**Vision pick-and-place cell for loading small parts into trays**

**Who needs it, and why**
- Builders of assembly lines set it at the head of a line, where people now lay loose parts into trays by hand.
- They want one unit that arrives complete, rolls into place and needs only mains and air.

**What it must do**
- Find loose parts with a camera, pick them, turn them to any angle and place them within 0.5 mm.
- Load 2,000 parts an hour.
- Handle parts of up to 0.3 kg, 25 to 40 mm across and up to 15 mm thick, with one clean flat face.
- Change to another part without tooling made for that part.
- Hold at least 2 litres of loose parts, up to 6 kg.
- Run through at least eight trays before anyone brings empty ones or takes full ones.

**What it must fit**
- Trays of 300 x 150 mm, a size set by the next machine. They come with the cell. A filled tray weighs up to 0.7 kg.
- 230 V single-phase mains, 1 kW at most.
- Compressed air at 0.5 MPa through an 8 mm hose.

**Limits**
- 1,700 mm wide, 900 mm deep and 1,800 mm high.
- 230 kg. Two people must be able to roll it through a 900 mm doorway and then stand it firm and level.
- Dry indoor shop floor. The line builder fences the cell.
- A stop or a mains failure must remove drive torque and air pressure without letting the robot fall. After a stop it restarts without searching for zero.

**Business**
- 120 cells a year.
- Cost to build: €22,000 at most.
- We have machining, sheet metal, welding, coating, wiring and assembly shops. Suppliers nearby cast, forge, stamp, mould, extrude, grind, print and make circuit boards.

## Design

**What 1.8 seconds a part demands**

1. **Grip and pace.** 2,000 parts an hour leaves 3,600 / 2,000 = 1.8 s each. Gripper fingers need free room round every part, so I use suction on the flat face. A 20 mm cup holds 15 N. With a margin of two and friction of 0.5, a 0.3 kg part can take (7.5 / 0.3 - 9.8) x 0.5 = 7.6 m/s² sideways, or 15 m/s² upward. Plate and tray centres lie 203 mm apart, so a trip takes 2 x √(0.203 / 7.6) = 0.33 s. With strokes, gripping and a share of the tray change I estimate 1.5 s.

2. **Delta robot.** A gantry's beam would carry two motors of 0.65 kg each. A SCARA carries its lift and turn drives on the arm. A delta's shoulder motors stay still, and its arms move about 0.66 kg: part 0.3, platform with tool motor 0.28, half the rods 0.08.

3. **Reach.** Arms are 140 mm and rods 280 mm, with shoulders 60 mm and wrists 35 mm from centre. The cup's farthest tray corner is 214 mm out. There one arm stands at 79° of its 85°, and rods swing 41.5° of their 45°. A single tray position under the robot would need asin(205 / 280) = 47°. So two retracting stops, 360 mm apart, hold the tray at two places 45 mm apart, and each serves half of it.

**Arms that are fast and have no play**

4. **Shoulders.** Lifting needs 0.66 x (9.8 + 15) = 16.4 N. If one arm took it all, that is 16.4 x 0.14 = 2.3 N m. A 100 W servo gives 0.32 x 30 = 9.6 N m before losses through a 30:1 strain wave set rated at 4 N m, 9 peak; the drive limits current to those ratings. 900°/s needs 4,500 of the motor's 6,000 rpm. A planetary head with 8 arc minutes of play would let an elbow wander 0.33 mm, most of the placing tolerance. One crossed roller bearing carries each arm. At peak torque the swung rods load it with 64 N radially and 58 N axially, and tilt it with 58 N x 0.14 m = 8.1 N m. Together that equals 64 + 0.44 x 58 + 2 x 8.1 / 0.042 = 475 N, against 8.35 kN static.

5. **Arms and rods.** Arms are 8 mm 7075 milled to a truss. Rods are 8 x 6 mm carbon tube on 10 mm steel balls in acetal cups, held by two springs a pair. A jig with master balls sets rod length during bonding, so tube and sockets need no close lengths.

6. **Tool turn.** A 40 mm disc of 0.3 kg has ½ x 0.3 x 0.02² = 6 x 10⁻⁵ kg m². Half a turn in 0.4 s needs 0.005 N m; the hollow-shaft stepper gives 0.08 and carries the vacuum.

7. **Head.** Two 30 x 90 x 3 mm columns leave the middle free for the hopper; a single one would stand there. Sideways they give 2 x 12EI/L³ = 3.9 kN/mm over 513 mm, so the tool's 5 N moves the head by microns. Bending of the deck is still to be tested.

**Loose parts in, full trays out**

8. **Feeding.** A bowl feeder needs tracks for each part. A bought backlit feeder, which shakes a plain acetal plate, needs only settings. A 2.6 litre hopper and vibrating chute refill it through a gate adjustable from shut to 45 mm.

9. **Trays.** Two 20 mm belts leave 104 mm between their profiles for air lifts; one wide belt would block them. Nine filled trays weigh 62 N, and slide and plate 9 N. A 25 mm cylinder at 0.2 MPa lifts 98 N; at 0.5 MPa it would push with 245 N, over three times what it needs. Finger plates part the empty stack from its lowest tray, and pawls hold the full one. The conveyor's 1.5 N m gives 43 N at the pulleys, far above one tray's 7 N weight.

10. **Cabinet.** It is 750 mm wide, and the conveyor overhangs both ends. A 1,500 mm cabinet would add about 42 kg of 10 mm deck alone and pass 230 kg. The cell stands on four levelling feet; its castors then hang 15 mm clear.

**Power, stops and leads**

11. The stop button is a latching emergency stop with a red 30 mm mushroom head on a yellow ring; a flush, momentary button wouldn't be one. It opens a two-channel relay. Servo torque goes off, brakes close, steppers lose power and air is dumped. The servo drives' control supply stays on, so the arms' position is kept. The tool's stepper loses its angle, but a round cup can turn a part from wherever it stands. Battery-backed encoders cover a mains failure.

12. The 24 V branches draw 16.6 A of 18.8 A. With three 100 W servos, the input is about 400 / 0.9 + 300 / 0.8 = 820 W.

13. The robot's motor leads climb the left column; camera, monitor and button leads and the ejector's air climb the right. The tool's lead and vacuum tube come down the robot's neck and along one rod. I estimate a tightest bend of 34 mm for a cable rated at 30.

**How 120 a year are made**

- Cabinet and head: sawn tube and laser-cut steel, welded and powder coated. Covers are bent from 1.5 mm sheet. No press tools.
- Conveyor and magazines: sawn aluminium bar, slotted extrusion and laser-cut plate, drilled in jigs.
- Robot: mostly milled and turned aluminium, with close fits kept to seats, pilots and pressed parts.
- Hopper and chute: 304 sheet, which parts can rub without wearing off a coating.
- Trays: ten a cell, 1,200 a year, justify an ABS mould. Side notches lean, so it opens without slides.
- Bought: servos, reducers, bearings, feeder, camera, computer, monitor, cylinders, valves, belts and switchgear.

**Order of assembly**

1. Weld and coat the cabinet; fit feet, castors, air unit and switch; lower in the wired panel; hang the door.
2. Fit the deck with valves and lift regulator; glue the mat.
3. Build the conveyor from its rear profile forward, set it on the deck, thread the belts, bolt it down and add the magazines.
4. Bolt on the welded columns, screen and head; add feeder, chute and hopper.
5. Build each shoulder aside, join the three, add platform and rods, and lift the robot into its pilot.
6. Fit camera, buttons and monitor; connect the leads; fit the hood; pin the arms to set zero; calibrate.

For service, belts have pinned splices and change in place. The hood lifts off with the monitor running. Its rear screws stand before the screen, so they are reached from the cell's sides, with the robot stopped.

**Check against the brief**

- 2,000 parts an hour: to be tested; 1.5 s estimated against 1.8. Missed with the heaviest parts, at least until the screen's slots are closed, since each filling stops the robot: 6 kg of 0.3 kg parts are 20, which leave 20 x (1.8 - 1.5) = 6 s to stop, fill and restart. Closing them isn't enough: an empty tray weighs about 0.15 kg, so within 0.7 kg it takes only one such part. The belts, at 299 mm/s, need 360 / 299 = 1.2 s to bring the next tray from stop to stop, and the stack lift, at 100 mm/s, needs 2 x 50 / 100 = 1 s up and down, for most of which no tray may follow. Together that passes 1.8 s, so conveyor and lifts must be made faster.
- Placing within 0.5 mm: to be tested.
- Any angle: met, 180° each way.
- 0.3 kg: met at the accelerations above, for a part gripped near its centre of mass.
- Part sizes: to be tested. A gate that only passed 15 mm thickness could jam on a 40 mm part on edge, so gate and hopper front open to 45 mm, past its diagonal, √(40² + 15²) = 43 mm. On edge in the chute, such a part stands 43.5 + 40 = 83.5 mm above the feeder plate's floor, but the wrists come down to 72 mm (part 15, tool 65, less 8 for the socket), so the controller lets the robot pick only where they stay in front of the chute. Whether enough parts get there, and whether the chute overfills the plate, is to be tested.
- No special tooling: met; feeder and camera change by settings.
- Part store: met for volume, 2.6 litres; 6 kg to be tested.
- Eight trays: met, nine in each magazine.
- Tray size and 0.7 kg: met, 71 N of the lift's 98 N.
- Mains and air: met, about 820 W; 8 mm union, 0.5 MPa.
- Size: met, 1,512 x 785 x 1,595 mm.
- Mass: met by estimate, about 203 kg; to be weighed.
- Moving and standing: met for the doorway, 785 mm deep against 900; rolling to be tested. Four screw feet level it; how firmly it stands at full pace is to be tested. Push at the cabinet, since the conveyor overhangs the castors. Someone leaning on its end could still tilt the cell, so it must be rolled with its levelling feet at most 10 mm off the floor; they stand outside the castors and catch it. With the centre of mass then 0.1 m off the middle, by estimate, tipping it over the feet takes 203 x 9.8 x (0.35 - 0.1) / 0.4 = 1,243 N on that end, the weight of 127 kg.
- Stop and restart: met in the circuit, and each brake holds 0.32 x 30 = 9.6 N m against about 0.66 x 9.8 x 0.14 = 0.9 N m; the arms' fall before the brakes grip is to be tested.
- €22,000: not costed; parts and shop hours must be priced before release. Our own robot, laser-cut sheet and a single mould serve it.

Trade-offs I accept: there is no guard but the screen at the hopper, so the line must add one and wire it into the stop circuit. The ball joints run dry and unsealed. One hazard I don't accept, and it stays open: the hopper is filled from behind, partly under the head. Hands come near the swinging arms there, so a sheet screen, welded between the columns, closes the opening above and beside the hopper. Before the hopper's front, a wrist swung far back would strike it. So it stands 584 mm behind the cabinet's front, is cut out round the hopper, and clears the rear elbow by 584 - (335 + 200 x sin 60° + 24) = 52 mm. Above the hopper's rim the cut-out leaves 1,212 - 1,187 = 25 mm, and along each of its sides 74 - 54 = 20 mm at the foot and 112 - 96 = 16 mm near the rim. Through these slots fingers could reach that elbow or its rods. How to close them and still lift the hopper out has to be worked out, and the model doesn't have it; until then the hopper is filled only with the robot stopped. The screen ends 33 mm above the mat, over the columns' feet. Its way for the chute is 148 mm wide. That leaves 74 - 33 = 41 mm beside the vibrator, enough for a hand, so the line's guard must close the cell's rear up to the hopper's foot.

design.py (build123d, millimetres) builds the pieces and their assembly, and ends with product, the parts list, where each made piece names the folder of its shop programs. Its other words: bodies: what moves as one, the first standing still; joins: how the copies of a body hold; joints: a tree, each at 0 in the pose drawn; stops: copies that meet at the end of a range; loops: pins that close a linkage; couples: gears, screws, belts and cables; springs: their two ends; cables: drawn only; order: each copy with the way it comes from, and how far; show: about six seconds of the product at work; yearly: how many are made in a year; spec: the ratings, loads, sizes and flows of such a product; drives: what moves each axis; tools: tool points with their payload; tolerances: datums, sizes and fits that matter, by piece. Part 1 of 6:

FILE: design.py
"""Vision pick and place cell: a four-axis delta robot loads trays from a backlit feeder."""
import math
from contextlib import contextmanager

from build123d import *


# ---- Cabinet; its front is y = 0
CAB_W, CAB_D = 750, 720
SKIN = 1.5  # sheet
TUBE, TUBE_WALL = 40, 2  # frame
FOOT_Z, FOOT_PLATE_L, FOOT_PLATE_W, FOOT_PLATE_T = 110, 216, 100, 10
FRAME_Z = FOOT_Z + FOOT_PLATE_T
DECK_Z, DECK_T, MAT_T = 860, 10, 2
FRAME_TOP = DECK_Z - DECK_T
DECK_GAP, SKIN_TOP = 4, DECK_Z - 1  # room for the welded cabinet to stray by 3 round the deck; the mat covers it
INNER_X = CAB_W / 2 - SKIN - TUBE  # inner faces of the frame
INNER_Y = CAB_D - 2 * (SKIN + TUBE)
FRAME_X, FRAME_Y = INNER_X + TUBE / 2, (SKIN + TUBE / 2, CAB_D - SKIN - TUBE / 2)
CASTOR_X, CASTOR_Y, CASTOR_H, CASTOR_HOLES = 235, 52, 95, (56, 45)
LUG_L, LUG_W, LUG_T, LUG_REACH = 40, 30, 6, 25
DOOR_W, DOOR_H, DOOR_DEPTH, DOOR_Z, DOOR_GAP = 646, 612, 22, 480, 2
PIVOT_IN = 11  # the door's pivots, from its face and its right edge
PIVOT_X = DOOR_W / 2 - PIVOT_IN
HINGE_T, HINGE_W, THRUST_T = 8, 24, 1.6
LOCK_X, LOCK_L, LOCK_W, LOCK_SPINDLE, LOCK_SCREWS = -263, 128, 34, 35, 57
KEEPER_T, LATCH_PLAY = 3, 0.6
TONGUE_AT = DOOR_DEPTH + KEEPER_T + LATCH_PLAY
RECESS_Y, RECESS_Z, RECESS_W, RECESS_H, RECESS_DEPTH = 275, 525, 270, 310, 90
MAINS_AT, AIR_AT = (637, 215), (592, 203)  # y and z on the right side
GROMMET_HOLE, RECESS_WAYS, TUBE_WAY = 16, [(-105, 40), (85, 40), (-85, 110)], (200, 785)  # air tubes and the dump valve's lead, through recess and left side
AIR_UNIT, AIR_UNIT_Y, AIR_UNIT_SCREW = 40, 60, 14  # the regulator in the recess, and against its outlet the dump valve
AIR_UNIT_SCREWS = [(x + s * AIR_UNIT_SCREW, AIR_UNIT_Y) for x in (0, -AIR_UNIT) for s in (-1, 1)]
SWITCH_AT, SWITCH_PLATE, SWITCH_PLATE_T, SWITCH_HOLES, SWITCH_DEPTH = (-70, -85), 48, 5, 36, 30  # main switch on the recess's floor
RECESS_PLUG = (-60, 48)  # height and depth of a spare way in the recess's rear wall
FAN_AT, FAN_HOLES = (420, 700), 105  # y and z on the left side

# ---- Electrical panel; places are x and height about its middle
PANEL_W, PANEL_H, PANEL_T, PANEL_Y, PANEL_Z = 640, 580, 5, 684, 490
PANEL_SCREWS = [(sx * (INNER_X - LUG_REACH), sz * 250) for sx in (-1, 1) for sz in (-1, 1)]
UNIT_FOOT, UNIT_EAR = 2, 6
# name: width, height, depth, places
PANEL_UNITS = {
    "Servo drive": (40, 150, 130, [(-250, 185), (-195, 185), (-140, 185)]),
    "Stepper driver": (34, 106, 76, [(-70, 185), (-20, 185)]),
    "Power supply": (215, 115, 50, [(130, 185)]),
    "Mains filter": (50, 75, 40, [(90, -15)]),
    "Computer": (240, 120, 65, [(-110, -200)]),
    "Encoder battery": (30, 70, 40, [(-295, 160)]),
}
RAIL_L, RAIL_AT, RAIL_SCREWS = 350, (-125, -15), 165
RAIL_UNITS = {"Breaker": (36, 85, 70, [135]), "Contactor": (45, 80, 85, [90, 42]), "Safety relay": (23, 100, 110, [3]), "Terminal row": (140, 48, 45, [-85])}
DUCT_L, DUCT_W, DUCT_H, DUCT_ROWS, DUCT_SCREWS = 560, 36, 40, (70, -100), 240
BOARD_L, BOARD_W, BOARD_T, BOARD_AT, BOARD_STAND = 120, 80, 1.6, (205, -15), 10
BOARD_HOLES = [(sx * 55, sy * 35) for sx in (-1, 1) for sy in (-1, 1)]
BOARD_PLUGS = {"supply": (-42, 30), "switched": (-24, 30), "valves": (0, 30), "ejector": (25, 30), "light": (42, 30), "computer": (-26, -30),
               "sensor 1": (3, -30), "sensor 2": (16, -30), "sensor 3": (29, -30), "sensor 4": (42, -30)}
EARTH_AT = (250, -200)  # the panel's own earth stud
EARTH_BAR_AT, EARTH_BAR_W, EARTH_BAR_H, EARTH_WAYS, EARTH_PITCH, EARTH_BAR_SCREW = (150, -240), 10, 12, 10, 8, 47
STUD_FLANGE, EARTH_STUD_L = 1, 10  # weld studs for the earth wires

# ---- Columns and head
CX, CY = 140, 335  # the robot's centre line
HEAD_W, HEAD_Y0, HEAD_Y1, HEAD_Z, HEAD_T = 370, 275, 600, 1385, 12
COLUMN_W, COLUMN_D, COLUMN_WALL = 30, 90, 3
COLUMN_X, COLUMN_Y = (HEAD_W - COLUMN_W) / 2, HEAD_Y1 - COLUMN_D / 2
COLUMN_FOOT_L, COLUMN_FOOT_W, COLUMN_FOOT_T, COLUMN_FOOT_OUT = 100, 120, 12, 25
COLUMN_SCREWS = [(x, y) for x in (32, 62) for y in (-45, 45)]
COLUMN_WAY = (20, 70)  # way for the leads and their plugs through deck, foot and head plate
COLUMN_HOLES = (1130, 1146, 1170)  # heights of the spare holes in each column's front
GUSSET_W, GUSSET_H, GUSSET_T = 55, 173, 8
ARM_SCREEN_Y, ARM_SCREEN_Z = 584, DECK_Z + 35  # behind the wrists' reach, and before the columns' rear screws
ARM_SCREEN_WAY = [(74, 1060), (112, 1180), (112, 1212)]  # half widths and heights of the way for chute and hopper, which is lifted 20 to come out
KNEE_R, KNEE_TOP, KNEE_T = 50, 20, 20
BAR = 20
HOUSING_H, HOUSING_D, HOOD_H, HOOD_R, HOOD_SEAM = 198, 50, 173, 70, 0.5
HOOD_FRONT = HEAD_Y0 + HOUSING_D + HOOD_SEAM
COVER_Z = HEAD_Z + HEAD_T
HOUSING_SCREWS, HOOD_SIDE_SCREWS = ([(CX + s * (HEAD_W / 2 - SKIN - LUG_REACH), HEAD_Y0 + y) for s in (-1, 1)] for y in (33, 100))
HOOD_REAR_SCREWS = [(CX + s * 80, HEAD_Y1 - SKIN - LUG_REACH) for s in (-1, 1)]
COVER_SCREWS = HOUSING_SCREWS + HOOD_SIDE_SCREWS + HOOD_REAR_SCREWS
MONITOR_W, MONITOR_H, MONITOR_T, SCREEN_W, SCREEN_H, VESA = 338, 194, 28, 308, 172, 75
MONITOR_WAY, MONITOR_PLUGS = (90, 30), (-4, 7)  # the housing's hole, and the heights of the two plugs in it
STRIP_L, STRIP_W, STRIP_Y, STRIP_Z = 136, 9, 14, 93  # light strip, from the housing's front and foot
USB_AT, AERIAL_AT = (345, 1422), (420, 1535)
VENT_Z = (65, 82, 108)
BOX_L, BOX_H, BOX_PLATE_T = 145, 42, 3
BOX_D, BOX_STEP, BOX_END_D = 46, 40, 12  # deep behind the buttons, and cut back where the first rod swings
BOX_X, BOX_Y, BOX_Z = CX + (HEAD_W - BOX_L) / 2, HEAD_Y0 - MONITOR_T + BOX_PLATE_T, HEAD_Z - BAR - BOX_H / 2
BUTTON_X, BUTTON_PITCH, BUTTON_HOLE, BUTTON_DEPTH = -11, 35, 19, 37
STOP_RING_D, STOP_RING_T = 40, 0.5  # yellow, under the emergency stop
BOX_FRONT_SCREWS = [(x, z) for x in (-68, 42, 64) for z in (-15, 15)]
BOX_TOP_SCREWS = [BUTTON_X + s * BUTTON_PITCH / 2 for s in (-1, 1)]
BOX_SCREW_Y = HEAD_Y0 + 8
SLEEVE_L = 7  # lines the way of the buttons' cable
CAMERA_Y, CAMERA_Z, CAMERA, LENS_HOLE = 465, 1440, 29, 60  # the hole lets two fingers reach the lens's rings
CAMERA_SCREWS = [(CX + s * 12, CAMERA_Y + 40) for s in (-1, 1)]
EJECTOR_AT, JUNCTION_AT, HEAD_UNIT_SCREW = (240, 430), (70, 530), 30  # the tool's lead parts at the junction
JUNCTION_H, JUNCTION_SOCKET = 16, 11
PLUG_L = 25  # how far a socket with its plug stands out of a unit

# ---- Delta robot. A shoulder's frame: x outward, y down, z along the axis toward the motor, the arm at z = 0
SHOULDER_Z, SHOULDER_R = 1274, 60
ARM_L, ROD_L, PLATFORM_R, ROD_SPACING = 140, 280, 35, 58
AZIMUTHS = (0, 120, 240)
ARM_UP, ARM_DOWN = -40, 85
PLATFORM_AT = Vector(24, 392, 1078)
RATIO = 30
ARM_T, ARM_HUB, ARM_ROOT, ARM_TIP, ARM_WEB = 8, 44, 32, 18, 2.4
ARM_CORNER = 1.6  # the truss windows' corners
TRUSS_FROM, TRUSS_TO, TRUSS_BAYS = 50, 127, 6
ZERO_PIN, ARM_PILOT = 43, 2
SEAT_PLAY, PIN_HOLE, DOWEL_HOLE, CUP_ROOM = 0.01, 4.02, 3.99, 38  # H6 seats and g6 pilots, slip and press fits for 4 mm dowels
RING_Z, RING_D, RING_BORE, RING_T, RING_INNER, RING_OUTER = 5, 70, 20, 12, 14, 28.5  # crossed roller bearing 20 x 70 x 12
PLATE_Z, PLATE_T, PLATE_OUT, PLATE_UP, PLATE_DOWN, PLATE_CORNER = 14, 30, 53, 52, 54, 28
PLATE_MID = PLATE_Z + PLATE_T / 2
SPLINE_Z, SPLINE_D, SPLINE_T, SPLINE_BOLTS, CUP_L, CUP_BOLTS, CUP_BORE, CUP_PD = 42, 50, 6, 22, 18.5, 8.5, 11, 35.56  # strain wave set 14
CUP_BOSS_T = 3
HUB_Z, HUB_D, HUB_FLANGE, HUB_LEAD_IN = RING_Z + RING_T, 37, 4.5, (0.6, 1.6)  # the flange's rim is ground, and its taper spreads the seal's lip
HUB_SEAL_D, HUB_SEAL_T, HUB_SEAL_SEAT = 47, 4, 4.3  # lip seal 37 x 47 x 4 in an H8 seat behind the bearing
FLANGE_Z, FLANGE_D, FLANGE_T, FLANGE_BOLTS, FLANGE_SCREWS, FLANGE_BOSS = PLATE_Z + PLATE_T, 96, 5, 42, 8, 62
SERVO_Z, SERVO, SERVO_L, SERVO_PILOT, SERVO_BOLTS, SERVO_SHAFT = 59, 40, 92, 30, 23, 8  # 40 mm servo flange
SEAL_CORD, SEAL_REBATE = 1.5, (54, 1.15)  # O-ring round the circular spline
PILOT_CORD, PILOT_REBATE = 1, (32.7, 0.8)  # O-ring round the servo's pilot
SERVO_TIP, HUB_FLOOR = SERVO_Z - 25, 2  # the end screw clamps the floor of the wave generator's hub on the plain shaft's tip
SERVO_KEY, SERVO_PLUG = (2, 16), (18, 20, 16)  # the key's ends from the tip; width, height and length of the plug on top
BUFFER_R, BUFFER_D, BUFFER_ANGLES = 45, 16, (ARM_UP - 31, ARM_DOWN + 31)  # the arm meets them 2 degrees past its range
BUFFER_L, BUFFER_PIN, BUFFER_PIN_L, BUFFER_HOLE = PLATE_Z + ARM_T / 2, 8, 30, 7.98  # a hardened dowel, pressed in, bears each sleeve
STAR_Z, STAR_T, STAR_D = SHOULDER_Z + PLATE_UP, 12, 90
STAR_SCREWS, STAR_DOWELS = (32, 103), (50, 86)  # along each plate, from the centre line
NECK_D, NECK_BORE, NECK_BOLTS = 70, 30, 26
NECK_PILOT, NECK_PLAY, NECK_SPIGOT, NECK_DOWEL, NECK_DOWEL_IN = 36, 0.03, 10, 30, 8  # at each end a spigot centres the neck, and a dowel at this angle clocks it
NECK_SEAT = 0.5  # the head plate is faced this deep, and left bare
NECK_H = HEAD_Z + NECK_SEAT - STAR_Z - STAR_T
DOWEL_D, DOWEL_L = 4, 14
TIE_D, TIE_T, TIE_SCREW = 80, 5, 14
TIE_WAY = 18  # for the tool's tube, and its cable with the M12 plug
TOOL_LEAD, TOOL_TUBE = 5, 4  # the lead is a robot cable, good for flexing at a radius of 30
LEAD_AZIMUTH, LEAD_CLAMP_AT, LEAD_CLAMP_W, LEAD_CLAMP_EAR, LEAD_SPACER = -60, (28, -2.5), 8, 8, 10  # a clamp under the tie plate grips it and points it outward
MOTOR_WAY, MOTOR_WAY_D = (0, 50), 26  # where each motor's cable and plug pass the head plate
CROSSBAR_D, CROSSBAR_L, PRESS = 8, 36, 0.03
COLLAR_D, COLLAR_T = 10, 2  # the crossbar is pressed in up to its collar
BALL_D, BALL_NECK, BALL_TOP, STUD_THREAD, STUD_COLLAR, STUD_KEY = 10, 4, 4.4, 7, 6.8, 2.5
STUD_REACH = (ROD_SPACING - CROSSBAR_L) / 2
ROD_D, ROD_BORE, ROD_OFFSET, FILTER_AT = 8, 6, 2.5, 165
SOCKET_D, SOCKET_L, SPIGOT_L, SOCKET_FACE, SOCKET_BACK, SOCKET_FLAT = 16, 30, 12, -2, 4.5, 11
GLUE_GAP = 0.5  # at each end of a rod's tube: it is bonded with epoxy in a jig, whose two master balls set its length within 0.025
LINER_D, LINER_T, LINER_LIP, LINER_PLAY = 12, 5, 1.6, 0.03
LINER_FINGER_D, LINER_FINGER_L, LINER_SLIT = 11.6, 4.2, 1
SPRING_AT, SPRING_D, SPRING_WIRE = 25, 5.5, 1
ANCHOR_EYE, SPRING_HOOK = 7.5, 4.5  # a spring's eye from the rod's axis, and its hook
SPRING_L = ROD_SPACING + 2 * (ROD_OFFSET - ANCHOR_EYE - SPRING_HOOK)  # coils, between the hooks
CLIPS_AT, CLIP_W, CABLE_OVER_ROD = (95, 210), 5, 9
PLATFORM_T, PLATFORM_HUB, PLATFORM_LOBE = 12, 42, ARM_T
TOOL_MOTOR, TOOL_MOTOR_L, TOOL_HOLES, TOOL_PILOT, TOOL_SHAFT = 28, 52, 23, 22, 5  # NEMA 11
TOOL_PLUG_Y, TOOL_PLUG_Z, TOOL_PLUG_T = 8, (4, 20), 7  # the plug lies on the motor's side and takes the lead from above
MOTOR_TIE_Z, MOTOR_TIE_W, STRAP_T = 30, 3.6, 1
CABLE_TIE_BUNDLE = 9  # diameter of the bundle that it is drawn round: the lead and the tube
CABLE_TIE_W = 2.5  # strap width
CABLE_TIE_T = 1  # strap thickness
CABLE_TIE_HEAD_L = 5  # head length, along the strap
CABLE_TIE_HEAD_W = 4.7  # width over all, across the head or its screw eye
CABLE_TIE_HEAD_H = 3.6  # head height, outward from the bundle
CABLE_TIE_HOLE = 0  # screw hole in the eye, 0 without one
CABLE_TIE_EYE_T = 0  # thickness of the eye, 0 without one
NOZZLE_D, NOZZLE_L, NOZZLE_DROP = 11, 19, 7
STEM_L, CUP_H = 30, 9  # the stem keeps the wrists above the chute's lip; a part on edge stands higher, so the cup picks only where they stay in front of the chute

LINE_Y, LINE_Z, SHAFT_X = 205, 936, 720
PROFILE_W, PROFILE_H, PROFILE_L, PROFILE_OUT = 30, 60, 1366, 82  # 30 x 60 profile, slots 8
PROFILE_IN, PROFILE_MID = PROFILE_OUT - PROFILE_W, PROFILE_OUT - PROFILE_W / 2
SLOT_Z, SLOT_W, SLOT_LIP, SLOT_INSIDE, SLOT_DEPTH = 15, 8.2, 2.2, 16.5, 9
SIDE_T = 8
SIDE_OUT, SIDE_MID = PROFILE_OUT + SIDE_T, PROFILE_OUT + SIDE_T / 2
BELT_PITCH, BELT_W, BELT_TOOTH, PULLEY_TEETH, PULLEY_W, PULLEY_HUB = 10, 20, 2.5, 22, 22, 12  # T10
PITCH_R = PULLEY_TEETH * BELT_PITCH / (2 * math.pi)
CHANNEL_T, CHANNEL_LIP, BELT_PLAY = 1.5, 3, 0.5  # the belts slide in channels
SHAFT_D, JOURNAL_D, BEARING_D, BEARING_T, DRIVE_END = 12, 10, 19, 5, 24  # bearing 6800
BEARING_SEAT, JOURNAL_FIT = BEARING_D + 0.01, 0.004  # H7 and k5: only the turning ring is tight
BEARING_SEAT_DEPTH = BEARING_T + 0.25  # each shaft floats 0.5 between its two seats
END_H, END_SCREW, DRIVE_OUT, DRIVE_IN, IDLER_IN = 64, 49, 30, 59, 70
STEPPER, STEPPER_L, STEPPER_HOLES, STEPPER_PILOT, SPACER_L = 57, 96, 47.14, 38.1, 44  # NEMA 23
COUPLING_Z, COUPLING_SCREWS = 9.5, (5, 25)  # from the end plate
SUPPORT_X, SUPPORT_W, SUPPORT_TOP, SUPPORT_SCREW = (-347, -47, 347), 56, 967, 16
BLOCK, BLOCK_H, BLOCK_SCREW_Z, BLOCK_SCREW_Y = 30, 32, 18, 22
BLOCK_SINK_D, BLOCK_SINK, SLIDER_W, SLIDER_L, SLIDER_H = 11, 6.5, 20, 26, 7  # the screws are sunk, and a slider on each block bears the belt's return run
JACK_HEAD = 2  # a jack screw in each idler plate pushes off the magazine's side, and tensions the belt
GUIDE_FROM, GUIDE_TO, GUIDE_IN, GUIDE_W, GUIDE_T, GUIDE_BLOCK_H = -386, 374, 76, 15, 6, 8
RAIL_IN = 75.4  # the rails hold a tray closer than the magazines do
RAIL_MOUTH_W, RAIL_MOUTH_L = 2, 15  # lead-in at the end where a tray enters the rails
CLAMP_X, CLAMP_W, CLAMP_T, CLAMP_Z, CLAMP_LIP, CLAMP_SPACER, CLAMP_SCREW = 150, 48, 3, (934, 1005), 28, 10, 12
VALVE_X, VALVE_Y, VALVE_L, VALVE_D, VALVE_H = -199, 68, 238, 50, 98
VALVE_SCREWS = [(VALVE_X + s * (VALVE_L / 2 - SKIN - LUG_REACH), VALVE_Y + 24) for s in (-1, 1)]
ISLAND_L, ISLAND_SCREWS = 140, [(VALVE_X + s * 64, VALVE_Y + 26) for s in (-1, 1)]
LIFT_REGULATOR_AT, LIFT_REGULATOR_SCREW, LIFT_REGULATOR_PORT = (-110, 170), 25, (7, 30)  # under the deck; its ports' places across and down
DECK_WAYS, DECK_WAY_D = [(VALVE_X, 170), (-110, 400)], 44

# ---- Trays, magazines and lifts
TRAY_L, TRAY_W, TRAY_H, TRAY_WALL, TRAY_RIM, TRAY_DRAFT = 300, 150, 22, 2, 10, 1
NOTCH_X, NOTCH_W, NOTCH_H, GRIP_W, GRIP_H, END_CUT_W, END_CUT_H, NOTCH_LEAN = 56, 46, 10, 50, 4, 56, 8, 4
BAND_W, BAND_DEPTH = 62, 0.4  # a sunk band above each grip
NEST_L, NEST_W, NEST_H, NEST_IN, NEST_X, NEST_Y = 20, 4.6, 1.5, 4.7, 125, 50  # studs on the rim locate the next tray by its hollow rim
SUPPLY_X, STACK_X, STACKED = -553, 539, 9
BASE_Z, BASE_T, BASE_OUT = 974, 8, 103
BASE_TOP = BASE_Z + BASE_T
SUPPLY_BASE, STACK_BASE = (-197, 163), (-163, 184)  # ends, from the magazine's middle
MAGAZINE_SIDE_L, MAGAZINE_SIDE_H, MAGAZINE_SCREWS, BASE_SCREWS = 214, 64, (-90, 0, 90), (-56, -38, 38, 56)
SUPPLY_SIDE_H, SUPPLY_SLOT = 88, 14  # slots set the supply magazine's height
POST_X, POST_W, POST_D, POST_H, POST_Y = 149, 24, 20, 223, 86
MOUTH_W, MOUTH_H = 3, 10  # lead-in at the top of posts and strips
FULL_SENSOR = (5, 217)  # on a post's side, where the ninth tray comes to stand
POST_SCREWS = [(s * 6, -2) for s in (-1, 1)]
CORNER, CORNER_FROM, CORNER_SCREWS = 10, 16, (38, 92, 146, 200)
CORNER_X = POST_W / 2 - CORNER / 2
PAWL_L, PAWL_Y, PAWL_Z, PAWL_H, PAWL_SWING, PAWL_PIN = 74.5, 90, 8, 33, 16, 70
PAWL_PLAY, PAWL_SINK_D = 0.25, 10.5  # at each end; the pivot's head is sunk in the nose's end
PAWL_SINK = PAWL_L + 2 * PAWL_PLAY - PAWL_PIN
PAWL_FACE, PAWL_NOSE, NOSE_W, NOSE_LAND, NOSE_H = 13, 19.5, 14, 2, 9  # only the nose reaches under a tray, and it is lower than the notch that it stands in
LIFT_SEAT, LIFT_SCREW, FINGER_GAP = 962, 25, 25  # a magazine's lift plate keeps this gap to the profiles, and reaches under the tray's end walls
LIFT_PLATE, STATION_PLATE = (TRAY_L - 4, 2 * (PROFILE_IN - FINGER_GAP), 8), (200, 100, 6)
LIFT_Z, STATION_Z = LIFT_SEAT + LIFT_PLATE[2], LIFT_SEAT + STATION_PLATE[2]
TOOL_PLATE_T, CYLINDER_D, CYLINDER_SCREW = 10, 44, 22.5
CYLINDER_TOP = LIFT_SEAT - TOOL_PLATE_T - 1
LIFT_STROKE, STATION_STROKE, LIFT_MPA = 50, 10, 0.2  # a magazine's lift pushes with 98 N and draws down with 76 N
LIFT_CYLINDER, STATION_CYLINDER = (104, 95, 25, LIFT_STROKE), (86, 80, 20, STATION_STROKE)  # width, height, bore, stroke
STACK_Z = LIFT_Z + LIFT_STROKE  # the stack stands on its raised lift
STACK_DROP = STACK_Z + NOTCH_H - BASE_TOP - PAWL_H  # until its notches lie on the pawls' noses
PAD_L, PAD_W, PAD_T, PAD_Y = 20, 6, 3, 71  # foam under each clamp lip; at the end of the station's stroke the tray's rim presses it in by 1, with 4 N
GUIDE_ROD_X, PORT_PLUG_Z = 34, 24  # from a lift's middle, and from its foot
THROTTLE_L, THROTTLE_Y, THROTTLE_Z, THROTTLE_PITCH = 24, -13, 12, 20  # speed controllers on each lift's side, from its foot
CYLINDER_SPACER = PROFILE_IN - CYLINDER_D / 2
STOP_X, STOP_STROKE, STOP_TOP, STOP_D, STOP_H, STOP_SCREW, STOP_BODY = (CX - 180, CX + 180), 30, 997, 15, 20, 11, (32, 18, 62)
STOP_BODY_TOP = STOP_TOP - STOP_H - STOP_STROKE - 1
SENSOR_X = (SUPPLY_X + 125, CX - 110, STACK_X + 135)
SEPARATOR_W, SEPARATOR_L, SEPARATOR_H, SEPARATOR_STROKE, SEPARATOR_Y = 58, 58, 20, 10, 106
SLIDE_TOP = SEPARATOR_H - 1
SEPARATOR_SCREWS = [(s * 22, SEPARATOR_Y + 29) for s in (-1, 1)]
FINGER_L, FINGER_T, FINGER_TIP, FINGER_SCREW = 172, 5, 69, 15
FINGER_RAMP = 3.5
FINGER_Z = BASE_TOP + SLIDE_TOP
FINGER_BACK = SEPARATOR_Y - SEPARATOR_STROKE - 1

# ---- Feeder and hopper
FEEDER_Y, FEEDER_L, FEEDER_W, FEEDER_H, FEEDER_HOLES = 408, 318, 167, 118, (301, 125)
DISH_L, DISH_W, DISH_H, DISH_WALL, DISH_FLOOR, DISH_EAR, DISH_EAR_T = 240, 165, 25, 10, 4, 12, 8
DISH_EAR_W, DISH_Z = 70, DECK_Z + FEEDER_H
HOLDER_L, HOLDER_W, HOLDER_H, HOLDER_GAP, HOLDER_SCREW = 36, 90, 22, 4, (23, 28)
HOLDER_HEEL, HOLDER_RELIEF = 6, 0.3
HOPPER_TOP, HOPPER_FOOT, HOPPER_H, HOPPER_Z, HOPPER_Y = 196, 108, 125, 1060, (560, 712)
HOPPER_LEAN = math.degrees(math.atan2((HOPPER_TOP - HOPPER_FOOT) / 2, HOPPER_H))
HOPPER_SIDE_L, HOPPER_SIDE_H = HOPPER_Y[1] - HOPPER_Y[0] - 2 * SKIN, 131
GATE_W, GATE_H, GATE_Z, GATE_SCREW, GATE_SCREW_Z = 112, 100, 1042, 16, 1080
GATE_SLOT_Z, GATE_SLOT_L = 1074, 50  # the gate opens from shut to 45
HOPPER_MOUTH = 12  # the hopper's front ends this much higher than its back, so that a part passes on edge
SKIRT, RAMP_TOP, RAMP_L, RAMP_LEAN = 26, 1120, 85, 14  # the sides and a ramp lead the parts down into the chute
LEG_X, LEG_W, LEG_H, LEG_T, LEG_FOOT = 58, 40, 310, 5, 40
LEG_SCREWS = [(s * 10, -25) for s in (-1, 1)]
CHUTE_W, CHUTE_Y, CHUTE_H, CHUTE_Z = 124, (475, 708), 24, 1024
CHUTE_LIP_H = 8  # its walls fall from the hopper to the lip
VIBRATOR_Y, VIBRATOR_L, VIBRATOR_W = 595, 150, 100
VIBRATOR_SOCKET, FEEDER_SOCKETS, STEPPER_SOCKET = (35, 25), [(-18, 40), (0, 40), (30, 25)], 80
VIBRATOR_SCREWS = [(sx * 42, sy * 60) for sx in (-1, 1) for sy in (-1, 1)]
CHUTE_SCREWS = [(sx * 20, sy * 55) for sx in (-1, 1) for sy in (-1, 1)]

# ---- Threads
PITCH = {2.5: 0.45, 3: 0.5, 4: 0.7, 5: 0.8, 6: 1, 8: 1.25, 16: 2}
CLEAR = {2.5: 2.9, 3: 3.4, 4: 4.5, 5: 5.5, 6: 6.6, 8: 9}
CAP_HEAD = {2.5: 4.5, 3: 5.5, 4: 7, 5: 8.5, 6: 10, 8: 13}
SINK = 2.24  # ISO 10642 head, in diameters
LEAD_IN = 0.4

STAND, HANG = (Align.CENTER, Align.CENTER, Align.MIN), (Align.CENTER, Align.CENTER, Align.MAX)
MIDDLE = [(0, 0)]
SIDES = (-1, 1)


# ================================================================ Features that many pieces have
def level(z):
    return Plane.XY.offset(z)


def under(z):
    """A face that looks down; its y runs against the piece's."""
    return Plane((0, 0, z), (1, 0, 0), (0, 0, -1))


def wall(axis, at):
    """An upright face that looks along +X, -X, +Y or -Y; its y is the piece's z."""
    normal = Vector(1, 0, 0) if axis[1] == "X" else Vector(0, 1, 0)
    look = normal * (1 if axis[0] == "+" else -1)
    return Plane(normal * at, Vector(0, 0, 1).cross(look), look)


def polar(r, angle):
    return r * math.cos(math.radians(angle)), r * math.sin(math.radians(angle))


def ring_of(r, count, start=0):
    return [polar(r, start + k * 360 / count) for k in range(count)]


def corners(a, b, x=0, y=0):
    return [(x + sx * a / 2, y + sy * b / 2) for sx in SIDES for sy in SIDES]


def pair(x, y=0):
    return [(-x, y), (x, y)]


def turned(point, angle):
    return Vector(*point).rotate(Axis.Z, angle).X, Vector(*point).rotate(Axis.Z, angle).Y


def holes(plane, points, d, depth=None):
    with Locations(plane), Locations(*points):
        if depth:
            Cylinder(d / 2, depth, align=HANG, mode=Mode.SUBTRACT)
        else:
            Hole(d / 2)


def tapped(plane, points, d, depth):
    """A blind thread, and its core hole two pitches deeper."""
    holes(plane, points, d, depth)
    holes(plane, points, d - PITCH[d], depth + 2 * PITCH[d])


def lead_ins(plane, points, d):
    """Chamfers the mouths of close bores."""
    with Locations(plane), Locations(*points):
        Cone(d / 2 - LEAD_IN, d / 2 + LEAD_IN, 2 * LEAD_IN, align=HANG, mode=Mode.SUBTRACT)


def dowel_slot(part, at, depth):
    """A slot with its lead-in, which clocks a dowel across the x of its place."""
    with BuildSketch(at) as slot:
        SlotCenterToCenter(1, PIN_HOLE)
    extrude(slot.sketch, -depth, mode=Mode.SUBTRACT)
    chamfer([e for e in part.edges() if (e.center() - at.origin).length < PIN_HOLE and abs(e.center().Z - at.origin.Z) < 0.001], LEAD_IN)


def countersunk(plane, points, d):
    with Locations(plane), Locations(*points):
        CounterSinkHole(CLEAR[d] / 2, SINK * d / 2, counter_sink_angle=90)


def block(x, y, z, mode=Mode.ADD):
    """A box between two values of x, of y and of z."""
    with Locations((sum(x) / 2, sum(y) / 2, sum(z) / 2)):
        Box(abs(x[1] - x[0]), abs(y[1] - y[0]), abs(z[1] - z[0]), mode=mode)


def about(size):
    return -size / 2, size / 2


def post(plane, points, d, height, mode=Mode.ADD):
    with Locations(plane), Locations(*points):
        Cylinder(d / 2, height, align=STAND, mode=mode)


def outline(points, plane=Plane.XY, radius=0):
    with BuildSketch(plane) as sketch:
        with BuildLine():
            Polyline(*points, close=True)
        make_face()
        if radius:
            fillet(sketch.vertices(), radius)
    return sketch.sketch


def spin(points):
    """A turned body from its half section (radius, z)."""
    revolve(outline(points, Plane.XZ), Axis.Z)


def flange(edge, out, width, height, t, radius=None, wider=(0, 0), up=1):
    """A flange bent up from the middle of a sheet's edge; its flat may be wider than its bend, to close a corner."""
    r, out = radius or t, Vector(*out)
    plane = Plane(edge, out, out.cross(Vector(0, 0, up)))
    with BuildSketch(plane) as bend:
        with Locations((0, r + t)):
            Circle(r + t)
            Circle(r, mode=Mode.SUBTRACT)
        Rectangle(r + t, r + t, align=Align.MIN, mode=Mode.INTERSECT)
    extrude(bend.sketch, width / 2, both=True)
    with Locations(plane):
        block((r, r + t), (r + t, height), (-width / 2 - wider[0], width / 2 + wider[1]))


def pan(length, width, height, t, sides):
    """A sheet on z = 0 with flanges up on the sides named E, N, W, S; sizes are outside, and corners are left open to weld."""
    x0, x1, y0, y1 = (s * (size / 2 - 2 * t * (side in sides)) for side, s, size in zip("WESN", (-1, 1, -1, 1), (length, length, width, width)))
    block((x0, x1), (y0, y1), (0, t))
    edges = {"E": ((x1, (y0 + y1) / 2, 0), (1, 0), y1 - y0, "NS"), "N": (((x0 + x1) / 2, y1, 0), (0, 1), x1 - x0, "WE"),
             "W": ((x0, (y0 + y1) / 2, 0), (-1, 0), y1 - y0, "SN"), "S": (((x0 + x1) / 2, y0, 0), (0, -1), x1 - x0, "EW")}
    for side in sides:
        edge, out, span, neighbours = edges[side]
        flange(edge, out, span, height, t, wider=[(t - 0.2) * (n in sides) for n in neighbours])


def box_tube(w, h, t, length):
    with BuildPart() as tube:
        with BuildSketch():
            RectangleRounded(w, h, 1.5 * t)
            RectangleRounded(w - 2 * t, h - 2 * t, 0.5 * t, mode=Mode.SUBTRACT)
        extrude(amount=length)
    return tube.part


def hexagon(plane, flats, height, mode=Mode.ADD):
    with BuildSketch(plane) as sketch:
        RegularPolygon(flats / 2, 6, major_radius=False)
    extrude(sketch.sketch, height, mode=mode)


# ================================================================ Cabinet
def make_frame_upright():
    return box_tube(TUBE, TUBE, TUBE_WALL, FRAME_TOP - FRAME_Z)


def make_frame_cross_rail():
    return box_tube(TUBE, TUBE, TUBE_WALL, 2 * INNER_X)


def make_frame_side_rail():
    return box_tube(TUBE, TUBE, TUBE_WALL, INNER_Y)


def make_foot_plate():
    """Its origin is the cabinet's corner, half way up the plate."""
    with BuildPart() as plate:
        block((0, FOOT_PLATE_L), (0, FOOT_PLATE_W), about(FOOT_PLATE_T))
        holes(Plane.XY, [(FRAME_Y[0], FRAME_Y[0])], 16)
        holes(Plane.XY, corners(*CASTOR_HOLES[::-1], CAB_W / 2 - CASTOR_X, CASTOR_Y), 6)
    return plate.part


def make_lug():
    """Welded by the edge on x = 0, and only then drilled and tapped M6 to match the plate that it holds"""
    with BuildPart() as lug:
        block((0, LUG_L), about(LUG_W), (0, LUG_T))
        fillet(lug.edges().filter_by(Axis.Z).group_by(Axis.X)[-1], 6)
        holes(Plane.XY, [(LUG_REACH, 0)], 6)
    return lug.part


def make_hinge_block():
    with BuildPart() as hinge:
        block((-12, INNER_X - PIVOT_X), (SKIN - PIVOT_IN, SKIN - PIVOT_IN + HINGE_W), (0, HINGE_T))
        holes(Plane.XY, MIDDLE, 5)
    return hinge.part


def make_door_keeper():
    with BuildPart() as keeper:
        block((0, 32), about(60), (0, KEEPER_T))
        fillet(keeper.edges().filter_by(Axis.Z).group_by(Axis.X)[-1], 5)
    return keeper.part


def make_floor_sheet():
    with BuildPart() as floor:
        with BuildSketch():
            Rectangle(CAB_W - 2 * SKIN - 2, CAB_D - 2 * SKIN - 2)
            with Locations(*corners(2 * FRAME_X, FRAME_Y[1] - FRAME_Y[0])):
                Rectangle(TUBE + 2, TUBE + 2, mode=Mode.SUBTRACT)
        extrude(amount=SKIN)
    return floor.part


def make_front_skin():
    """The skins' y is the height above the floor."""
    with BuildPart() as skin:
        block(about(CAB_W), (FRAME_Z, SKIN_TOP), (0, SKIN))
        with BuildSketch():
            with Locations((0, DOOR_Z)):
                RectangleRounded(DOOR_W + 2 * DOOR_GAP, DOOR_H + 2 * DOOR_GAP, 1)
        extrude(amount=SKIN, mode=Mode.SUBTRACT)
    return skin.part


def make_rear_skin():
    with BuildPart() as skin:
        block(about(CAB_W), (FRAME_Z, SKIN_TOP), (0, SKIN))
        with BuildSketch():  # air inlet
            with Locations((170, 250)), GridLocations(90, 14, 3, 8):
                SlotOverall(76, 6)
        extrude(amount=SKIN, mode=Mode.SUBTRACT)
    return skin.part


def make_left_skin():
    with BuildPart() as skin:
        block((SKIN, CAB_D - SKIN), (FRAME_Z, SKIN_TOP), (0, SKIN))
        with BuildSketch():  # fan grille
            for rise in range(-50, 51, 10):
                with Locations((FAN_AT[0], FAN_AT[1] + rise)):
                    SlotOverall(round(2 * math.sqrt(56 ** 2 - rise ** 2)), 6)
        extrude(amount=SKIN, mode=Mode.SUBTRACT)
        holes(Plane.XY, corners(FAN_HOLES, FAN_HOLES, *FAN_AT), CLEAR[4])
        holes(Plane.XY, [TUBE_WAY], GROMMET_HOLE)
    return skin.part


def make_right_skin():
    with BuildPart() as skin:
        block((SKIN, CAB_D - SKIN), (FRAME_Z, SKIN_TOP), (0, SKIN))
        with BuildSketch():
            with Locations((RECESS_Y, RECESS_Z)):
                RectangleRounded(RECESS_W - 2 * SKIN, RECESS_H - 2 * SKIN, 1)
        extrude(amount=SKIN, mode=Mode.SUBTRACT)
        holes(Plane.XY, [MAINS_AT], 20.4)  # M20 gland
        holes(Plane.XY, [AIR_AT], 16.4)  # bulkhead union
    return skin.part


def make_recess_pan():
    with BuildPart() as recess:
        pan(RECESS_W, RECESS_H, RECESS_DEPTH, SKIN, "ENWS")
        holes(Plane.XY, AIR_UNIT_SCREWS, CLEAR[5])
        holes(Plane.XY, RECESS_WAYS, GROMMET_HOLE)
        holes(Plane.XY, [SWITCH_AT], 10)
        holes(Plane.XY, corners(SWITCH_HOLES, SWITCH_HOLES, *SWITCH_AT), CLEAR[4])
        holes(wall("+X", RECESS_W / 2), [RECESS_PLUG], GROMMET_HOLE, SKIN)
    return recess.part


def make_door():
    with BuildPart() as door:
        pan(DOOR_W, DOOR_H, DOOR_DEPTH, SKIN, "ENWS")
        with BuildSketch():
            with Locations((LOCK_X, 0)):
                RectangleRounded(24.4, 100.4, 2)
        extrude(amount=SKIN, mode=Mode.SUBTRACT)
        holes(Plane.XY, [(LOCK_X, s * LOCK_SCREWS) for s in SIDES], CLEAR[4])
        holes(Plane.XZ, [(PIVOT_X, PIVOT_IN)], 6.3)
    return door.part


DECK_LUGS = ([((s * INNER_X, y), 90 + s * 90) for s in SIDES for y in (60, 445)]
             + [((x, CAB_D / 2 + s * INNER_Y / 2), -s * 90) for s in SIDES for x in (-60, 200)])
DECK_SCREWS = [(x + polar(LUG_REACH, way)[0], y + polar(LUG_REACH, way)[1]) for (x, y), way in DECK_LUGS]
BLOCK_SCREWS = [(x + a * SUPPORT_SCREW, LINE_Y + s * (PROFILE_OUT - BLOCK_SCREW_Y)) for x in SUPPORT_X for s in SIDES for a in SIDES]
COLUMN_BOLTS = [(CX + s * (COLUMN_X - x), COLUMN_Y + y) for s in SIDES for x, y in COLUMN_SCREWS]
FEEDER_SCREWS = corners(*FEEDER_HOLES, CX, FEEDER_Y)
HOPPER_SCREWS = [(CX + s * LEG_X + x, HOPPER_Y[1] + LEG_T + y) for s in SIDES for x, y in LEG_SCREWS]
VIBRATOR_BOLTS = [(CX + x, VIBRATOR_Y + y) for x, y in VIBRATOR_SCREWS]
LIFT_REGULATOR_SCREWS = [(LIFT_REGULATOR_AT[0], LIFT_REGULATOR_AT[1] + s * LIFT_REGULATOR_SCREW) for s in SIDES]


def column_ways():
    with BuildSketch() as ways:
        with Locations(*[(CX + s * COLUMN_X, COLUMN_Y) for s in SIDES]):
            RectangleRounded(*COLUMN_WAY, 6)
    return ways.sketch


def make_deck():
    with BuildPart() as deck:
        block(about(CAB_W - 2 * (SKIN + DECK_GAP)), (SKIN + DECK_GAP, CAB_D - SKIN - DECK_GAP), (0, DECK_T))
        extrude(column_ways(), DECK_T, mode=Mode.SUBTRACT)
        holes(Plane.XY, DECK_WAYS, DECK_WAY_D)
        countersunk(level(DECK_T), DECK_SCREWS, 6)
        holes(Plane.XY, VALVE_SCREWS, CLEAR[6])
        holes(Plane.XY, COLUMN_BOLTS, 8)
        holes(Plane.XY, BLOCK_SCREWS + FEEDER_SCREWS + HOPPER_SCREWS + VIBRATOR_BOLTS, 6)
        holes(Plane.XY, ISLAND_SCREWS + LIFT_REGULATOR_SCREWS, 5)
    return deck.part


def make_mat():
    """Cut away wherever something is bolted to the deck."""
    with BuildPart() as mat:
        block(about(CAB_W), (0, CAB_D), (0, MAT_T))
        windows = [(x, LINE_Y + s * (SIDE_OUT + PROFILE_IN) / 2, SUPPORT_W, SIDE_T + BLOCK) for x in SUPPORT_X for s in SIDES]
        windows += [(CX + s * (COLUMN_X + COLUMN_FOOT_OUT - COLUMN_FOOT_L / 2), COLUMN_Y, COLUMN_FOOT_L, COLUMN_FOOT_W) for s in SIDES]
        windows += [(CX + s * LEG_X, HOPPER_Y[1], LEG_W, 2 * (LEG_FOOT - LEG_T)) for s in SIDES]
        windows += [(CX, FEEDER_Y + 2, FEEDER_L, FEEDER_W + 4), (CX, VIBRATOR_Y, VIBRATOR_W, VIBRATOR_L), (VALVE_X, VALVE_Y + VALVE_D / 2, VALVE_L, VALVE_D)]
        for x, y, length, width in windows:
            block((x - length / 2 - 0.5, x + length / 2 + 0.5), (y - width / 2 - 0.5, y + width / 2 + 0.5), (0, MAT_T), Mode.SUBTRACT)
        holes(Plane.XY, DECK_WAYS, DECK_WAY_D)
    return mat.part


def unit_screws(name):
    _, height, _, places = PANEL_UNITS[name]
    return [(x, y + s * (height / 2 + UNIT_EAR)) for x, y in places for s in SIDES]


PANEL_M4 = ([p for name in PANEL_UNITS for p in unit_screws(name)] + [(RAIL_AT[0] + s * RAIL_SCREWS, RAIL_AT[1]) for s in SIDES]
            + [p for y in DUCT_ROWS for p in pair(DUCT_SCREWS, y)] + [(EARTH_BAR_AT[0] + s * EARTH_BAR_SCREW, EARTH_BAR_AT[1]) for s in SIDES] + [EARTH_AT])
PANEL_M3 = [(BOARD_AT[0] + x, BOARD_AT[1] + y) for x, y in BOARD_HOLES]


def make_electrical_panel():
    with BuildPart() as panel:
        with BuildSketch():
            RectangleRounded(PANEL_W, PANEL_H, 5)
        extrude(amount=PANEL_T)
        holes(Plane.XY, PANEL_SCREWS, CLEAR[6])
        holes(Plane.XY, PANEL_M4, 4)
        holes(Plane.XY, PANEL_M3, 3)
    return panel.part


def make_io_board():
    with BuildPart() as board:
        Box(BOARD_L, BOARD_W, BOARD_T, align=STAND)
        holes(Plane.XY, BOARD_HOLES, 3.2)
    return board.part


# ================================================================ Columns and head
def make_column():
    with BuildPart() as column:
        foot = DECK_Z + COLUMN_FOOT_T
        add(box_tube(COLUMN_W, COLUMN_D, COLUMN_WALL, HEAD_Z - foot))
        holes(wall("-Y", -COLUMN_D / 2), [(0, z - foot) for z in COLUMN_HOLES], CLEAR[4], COLUMN_WALL)
    return column.part


def make_column_foot():
    with BuildPart() as foot:
        with BuildSketch():
            with Locations((COLUMN_FOOT_L / 2 - COLUMN_FOOT_OUT, 0)):
                RectangleRounded(COLUMN_FOOT_L, COLUMN_FOOT_W, 4)
            RectangleRounded(*COLUMN_WAY, 6, mode=Mode.SUBTRACT)
        extrude(amount=COLUMN_FOOT_T)
        holes(Plane.XY, COLUMN_SCREWS, CLEAR[8])
    return foot.part


def make_gusset():
    with BuildPart() as gusset:
        extrude(outline([(0, 0), (GUSSET_W, 0), (GUSSET_W, GUSSET_H - 65), (4, GUSSET_H), (0, GUSSET_H)]), GUSSET_T)
    return gusset.part


def make_knee():
    """Blends the column into the head; its origin is the inner corner."""
    with BuildPart() as knee:
        with BuildSketch():
            Rectangle(KNEE_R + 4, KNEE_R + KNEE_TOP, align=Align.MIN)
            with Locations((KNEE_R + 4, KNEE_R + KNEE_TOP)):
                Circle(KNEE_R, mode=Mode.SUBTRACT)
        extrude(amount=KNEE_T)
    return knee.part


def make_front_bar():
    with BuildPart() as bar:
        block(about(HEAD_W), about(BAR), (0, BAR))
        y = BOX_SCREW_Y - HEAD_Y0 - BAR / 2
        holes(Plane.XY, [(BOX_X - CX + x, y) for x in BOX_TOP_SCREWS], CLEAR[4])
        holes(Plane.XY, [(BOX_X - CX + BUTTON_X, y)], 7)
    return bar.part


def make_arm_screen():
    """Keeps hands at the hopper from the arms; its y is the height above the floor."""
    with BuildPart() as sheet:
        block(about(2 * COLUMN_X - COLUMN_W), (ARM_SCREEN_Z, HEAD_Z), (0, SKIN))
        way = [(ARM_SCREEN_WAY[0][0], ARM_SCREEN_Z), *ARM_SCREEN_WAY]
        extrude(outline(way + [(-x, z) for x, z in way[::-1]]), SKIN, both=True, mode=Mode.SUBTRACT)
    return sheet.part


def about_robot(points, azimuths=AZIMUTHS):
    return [turned(p, a) for a in azimuths for p in points]


JUNCTION_SCREWS = [(JUNCTION_AT[0] + x, JUNCTION_AT[1]) for x, _ in pair(HEAD_UNIT_SCREW)]
EJECTOR_SCREWS = [(EJECTOR_AT[0], EJECTOR_AT[1] + s * HEAD_UNIT_SCREW) for s in SIDES]
NECK_PIN = polar(NECK_BOLTS, NECK_DOWEL)


def make_head_plate():
    with BuildPart() as plate:
        block((CX - HEAD_W / 2, CX + HEAD_W / 2), (HEAD_Y0, HEAD_Y1), (0, HEAD_T))
        extrude(column_ways(), HEAD_T, mode=Mode.SUBTRACT)
        robot, seat = Plane((CX, CY, 0)), Plane((CX, CY, NECK_SEAT), (1, 0, 0), (0, 0, -1))
        post(robot, MIDDLE, NECK_D + 1, NECK_SEAT, Mode.SUBTRACT)
        holes(robot, MIDDLE, NECK_PILOT)
        lead_ins(seat, MIDDLE, NECK_PILOT)
        dowel_slot(plate, Plane(seat.origin + NECK_PIN, NECK_PIN, seat.z_dir), HEAD_T)
        holes(robot, ring_of(NECK_BOLTS, 6), CLEAR[6])
        holes(robot, about_robot([MOTOR_WAY]), MOTOR_WAY_D)
        holes(Plane.XY, [(CX, CAMERA_Y)], LENS_HOLE)
        holes(Plane.XY, CAMERA_SCREWS + EJECTOR_SCREWS + JUNCTION_SCREWS, 4)
        holes(Plane.XY, COVER_SCREWS, CLEAR[6])
        holes(Plane.XY, [(BOX_X + x, BOX_SCREW_Y) for x in BOX_TOP_SCREWS], CLEAR[4])
        holes(Plane.XY, [(BOX_X + BUTTON_X, BOX_SCREW_Y)], 7)
    return plate.part


def make_monitor_housing():
    """Lies on its front, with its top toward -y."""
    with BuildPart() as housing:
        pan(HEAD_W, HOUSING_H, HOUSING_D, SKIN, "EWS")
        holes(Plane.XY, corners(VESA, VESA), CLEAR[4])  # VESA 75
        holes(Plane.XY, [MONITOR_WAY], 26)
        block((HEAD_W / 2 - SKIN, HEAD_W / 2), [HOUSING_H / 2 - STRIP_Z + v for v in about(STRIP_L - 3.8)], [STRIP_Y + v for v in about(STRIP_W - 2.8)], Mode.SUBTRACT)
    return housing.part


def make_hood():
    """Lies on its top; y runs forward from the head's rear."""
    with BuildPart() as hood:
        width, front = HEAD_W - 2 * SKIN, HEAD_Y1 - HOOD_FRONT
        block(about(width), (HOOD_R, front - 2 * SKIN), (0, SKIN))
        flange((0, HOOD_R, 0), (0, -1), width, HOOD_H, SKIN, HOOD_R - SKIN)
        flange((0, front - 2 * SKIN, SKIN), (0, 1), width, HOUSING_H - HOOD_H + SKIN, SKIN, up=-1)
    return hood.part

def head_side(sockets):
    """x is the cell's y, and y the height above the head plate."""
    with BuildPart() as side:
        block((HOOD_FRONT, HEAD_Y1), (0, HOOD_H), (0, SKIN))
        fillet(side.edges().filter_by(Axis.Z).group_by(Axis.X)[-1].sort_by(Axis.Y)[-1], HOOD_R)
        with BuildSketch():
            with Locations(*[(450, z) for z in VENT_Z]):
                SlotOverall(220, 3)
        extrude(amount=SKIN, mode=Mode.SUBTRACT)
        if sockets:
            block([USB_AT[0] + v for v in about(16.2)], [USB_AT[1] - COVER_Z + v for v in about(26.2)], (0, SKIN), Mode.SUBTRACT)
            holes(Plane.XY, [(AERIAL_AT[0], AERIAL_AT[1] - COVER_Z)], 10)
    return side.part


def make_left_head_side():
    return head_side(False)


def make_right_head_side():
    return head_side(True)


BUTTONS = [(BUTTON_X + k * BUTTON_PITCH, 0) for k in (-1, 0, 1)]


def make_button_box():
    """Open toward +z; its top is +y."""
    with BuildPart() as box:
        Box(BOX_L, BOX_H, BOX_D, align=HANG)
        block((BOX_STEP, BOX_L / 2), about(BOX_H), (-BOX_D, -BOX_END_D), Mode.SUBTRACT)
        with BuildSketch():
            with Locations((BUTTON_X, 0)):
                RectangleRounded(2 * BUTTON_PITCH + 26, 28, 6.5)
        extrude(amount=2 - BOX_D, mode=Mode.SUBTRACT)
        tapped(Plane.XY, BOX_FRONT_SCREWS, 3, 6)
        top, down = Plane((0, BOX_H / 2, 0), (1, 0, 0), (0, 1, 0)), BOX_SCREW_Y - BOX_Y
        holes(top, [(x, down) for x in BOX_TOP_SCREWS], 4, 10)
        holes(top, [(BUTTON_X, down)], 7, 10)
    return box.part


def make_button_plate():
    with BuildPart() as plate:
        Box(BOX_L, BOX_H, BOX_PLATE_T, align=STAND)
        holes(Plane.XY, BUTTONS, BUTTON_HOLE + 0.2)
        holes(Plane.XY, BOX_FRONT_SCREWS, CLEAR[3])
    return plate.part


def make_camera_bracket():
    with BuildPart() as bracket:
        block(about(40), (6, 38), (0, 3))
        flange((0, 6, 0), (0, -1), 40, 70, 3)
        holes(Plane.XY, [(x - CX, y - CAMERA_Y - CAMERA / 2) for x, y in CAMERA_SCREWS], CLEAR[4])
        with BuildSketch(Plane.XZ):
            with Locations(*pair(10, CAMERA_Z - COVER_Z)):
                SlotOverall(24, CLEAR[3], rotation=90)
        extrude(amount=-3, mode=Mode.SUBTRACT)
    return bracket.part


# ================================================================ Delta robot
def make_neck():
    """The same at both ends; it stands on the star plate with z = 0."""
    with BuildPart() as neck:
        r, pilot, bore = NECK_D / 2, (NECK_PILOT - NECK_PLAY) / 2, NECK_BORE / 2
        end = [(bore, 1 - NECK_SPIGOT), (bore + 1, -NECK_SPIGOT), (pilot - 1, -NECK_SPIGOT), (pilot, 1 - NECK_SPIGOT), (pilot, 0), (r - 1, 0), (r, 1)]
        spin(end + [(x, NECK_H - z) for x, z in end[::-1]])
        holes(Plane.XY, ring_of(NECK_BOLTS, 6), CLEAR[6])
        for face in (Plane((*NECK_PIN, NECK_H)), Plane((*NECK_PIN, 0), z_dir=(0, 0, -1))):
            holes(face, MIDDLE, DOWEL_HOLE, NECK_DOWEL_IN + 1)
            lead_ins(face, MIDDLE, DOWEL_HOLE)
    return neck.part


def make_star_plate():
    with BuildPart() as star:
        with BuildSketch():
            Circle(STAR_D / 2)
            with PolarLocations(0, 3), Locations((0, PLATE_MID)):
                Rectangle(SHOULDER_R + PLATE_OUT, PLATE_T, align=(Align.MIN, Align.CENTER))
        extrude(amount=STAR_T)
        holes(Plane.XY, MIDDLE, NECK_PILOT)
        lead_ins(level(STAR_T), MIDDLE, NECK_PILOT)
        dowel_slot(star, Plane((*NECK_PIN, STAR_T), NECK_PIN), STAR_T)
        holes(Plane.XY, ring_of(NECK_BOLTS, 6), 6)
        holes(Plane.XY, about_robot([(u, PLATE_MID) for u in STAR_SCREWS]), CLEAR[6])
        for azimuth in AZIMUTHS:  # one dowel locates each shoulder, and one in a slot clocks it
            hole, slot = (Plane(turned((u, PLATE_MID), azimuth), polar(1, azimuth), (0, 0, -1)) for u in STAR_DOWELS)
            holes(hole, MIDDLE, PIN_HOLE)
            lead_ins(hole, MIDDLE, PIN_HOLE)
            dowel_slot(star, slot, STAR_T)
    return star.part


LEAD_CLAMP_SCREW = turned((LEAD_CLAMP_AT[0], LEAD_CLAMP_AT[1] - LEAD_CLAMP_EAR), LEAD_AZIMUTH)


def make_tie_plate():
    with BuildPart() as tie:
        Cylinder(TIE_D / 2, TIE_T, align=HANG)
        holes(Plane.XY, MIDDLE, TIE_WAY)
        holes(Plane.XY, [LEAD_CLAMP_SCREW], 3)
        holes(Plane.XY, about_robot([(TIE_SCREW, PLATE_MID)]), CLEAR[5])
    return tie.part


BUFFERS = [polar(BUFFER_R, a) for a in BUFFER_ANGLES]
FLANGE_HOLES = ring_of(FLANGE_BOLTS, FLANGE_SCREWS, 180 / FLANGE_SCREWS)  # a driver passes on each side of the servo's plug


def make_drive_plate():
    """Houses one shoulder's bearing and reducer; drawn in the shoulder's frame."""
    with BuildPart() as plate:
        extrude(outline([(-SHOULDER_R, -PLATE_UP), (PLATE_OUT, -PLATE_UP), (PLATE_OUT, PLATE_DOWN - PLATE_CORNER),
                         (PLATE_OUT - PLATE_CORNER, PLATE_DOWN), (-SHOULDER_R, PLATE_DOWN)], level(PLATE_Z), 2), PLATE_T, dir=(0, 0, 1))
        arm_side, motor_side = Plane((0, 0, PLATE_Z), (-1, 0, 0), (0, 0, -1)), level(FLANGE_Z)
        holes(Plane.XY, MIDDLE, CUP_ROOM)
        holes(arm_side, MIDDLE, RING_D + SEAT_PLAY, HUB_Z - PLATE_Z)  # bearing seat
        holes(under(HUB_Z), MIDDLE, HUB_SEAL_D, HUB_SEAL_SEAT)
        lead_ins(under(HUB_Z), MIDDLE, HUB_SEAL_D)
        holes(motor_side, MIDDLE, SPLINE_D + SEAT_PLAY, FLANGE_Z - SPLINE_Z)  # circular spline's seat
        chamfer([e for e in plate.edges().filter_by(GeomType.CIRCLE) if e.radius > 24 and round(e.arc_center.Z) in (PLATE_Z, FLANGE_Z)], LEAD_IN)
        tapped(under(HUB_Z), ring_of(RING_OUTER, 6), 3, 7)
        tapped(level(SPLINE_Z), ring_of(SPLINE_BOLTS, 6), 3, 7)
        tapped(motor_side, FLANGE_HOLES, 4, 8.5)
        pins = [(-x, y) for x, y in BUFFERS]
        holes(arm_side, pins, BUFFER_HOLE, BUFFER_PIN_L - BUFFER_L + 1)
        lead_ins(arm_side, pins, BUFFER_HOLE)
        holes(arm_side, [(-ZERO_PIN, 0)], PIN_HOLE, 8)
        top = Plane((-SHOULDER_R, -PLATE_UP, PLATE_MID), (1, 0, 0), (0, -1, 0))
        tapped(top, [(u, 0) for u in STAR_SCREWS], 6, 10)
        holes(top, [(u, 0) for u in STAR_DOWELS], DOWEL_HOLE, 7)  # reamed for dowels
        lead_ins(top, [(u, 0) for u in STAR_DOWELS], DOWEL_HOLE)
        tapped(Plane((-SHOULDER_R, PLATE_DOWN, PLATE_MID), (1, 0, 0), (0, 1, 0)), [(TIE_SCREW, 0)], 5, 11)
    return plate.part


def make_motor_flange():
    with BuildPart() as part:
        top, room, seal, deep = SERVO_Z - FLANGE_Z, 8, SEAL_REBATE[0] / 2, SEAL_REBATE[1]
        bore, pilot, ledge = SPLINE_D / 2 + SEAT_PLAY, SERVO_PILOT / 2 + SEAT_PLAY, top - PILOT_REBATE[1]
        spin([(bore + 0.3, deep), (seal, deep), (seal, 0), (FLANGE_D / 2, 0),
              (FLANGE_D / 2, FLANGE_T - 0.5), (FLANGE_D / 2 - 0.5, FLANGE_T), (FLANGE_BOSS / 2, FLANGE_T), (FLANGE_BOSS / 2, top - 1), (FLANGE_BOSS / 2 - 1, top),
              (PILOT_REBATE[0] / 2, top), (PILOT_REBATE[0] / 2, ledge), (pilot + 0.2, ledge), (pilot, ledge - 0.2), (pilot, room), (bore, room), (bore, deep + 0.3)])
        holes(Plane.XY, FLANGE_HOLES, CLEAR[4])
        holes(level(top), ring_of(SERVO_BOLTS, 2, 45), 4, top - room)
    return part.part


def make_output_hub():
    """Joins the flexspline to the bearing's inner ring, and runs in the seal"""
    with BuildPart() as hub:
        seat, low, high = SPLINE_Z - CUP_L - HUB_Z, (RING_BORE - SEAT_PLAY) / 2, (CUP_BORE - SEAT_PLAY) / 2
        spin([(0, -3), (low - LEAD_IN, -3), (low, LEAD_IN - 3), (low, 0), (HUB_D / 2 - HUB_LEAD_IN[0], 0), (HUB_D / 2, HUB_LEAD_IN[1]), (HUB_D / 2, HUB_FLANGE), (11, HUB_FLANGE), (11, seat),
              (high, seat), (high, seat + 2.5 - LEAD_IN), (high - LEAD_IN, seat + 2.5), (0, seat + 2.5)])
        holes(Plane.XY, ring_of(RING_INNER, 6), CLEAR[3])
        tapped(level(seat), ring_of(CUP_BOLTS, 6, 30), 3, 6)
    return hub.part


def arm_half_width(x):
    return (ARM_ROOT + (ARM_TIP - ARM_ROOT) * x / ARM_L) / 2
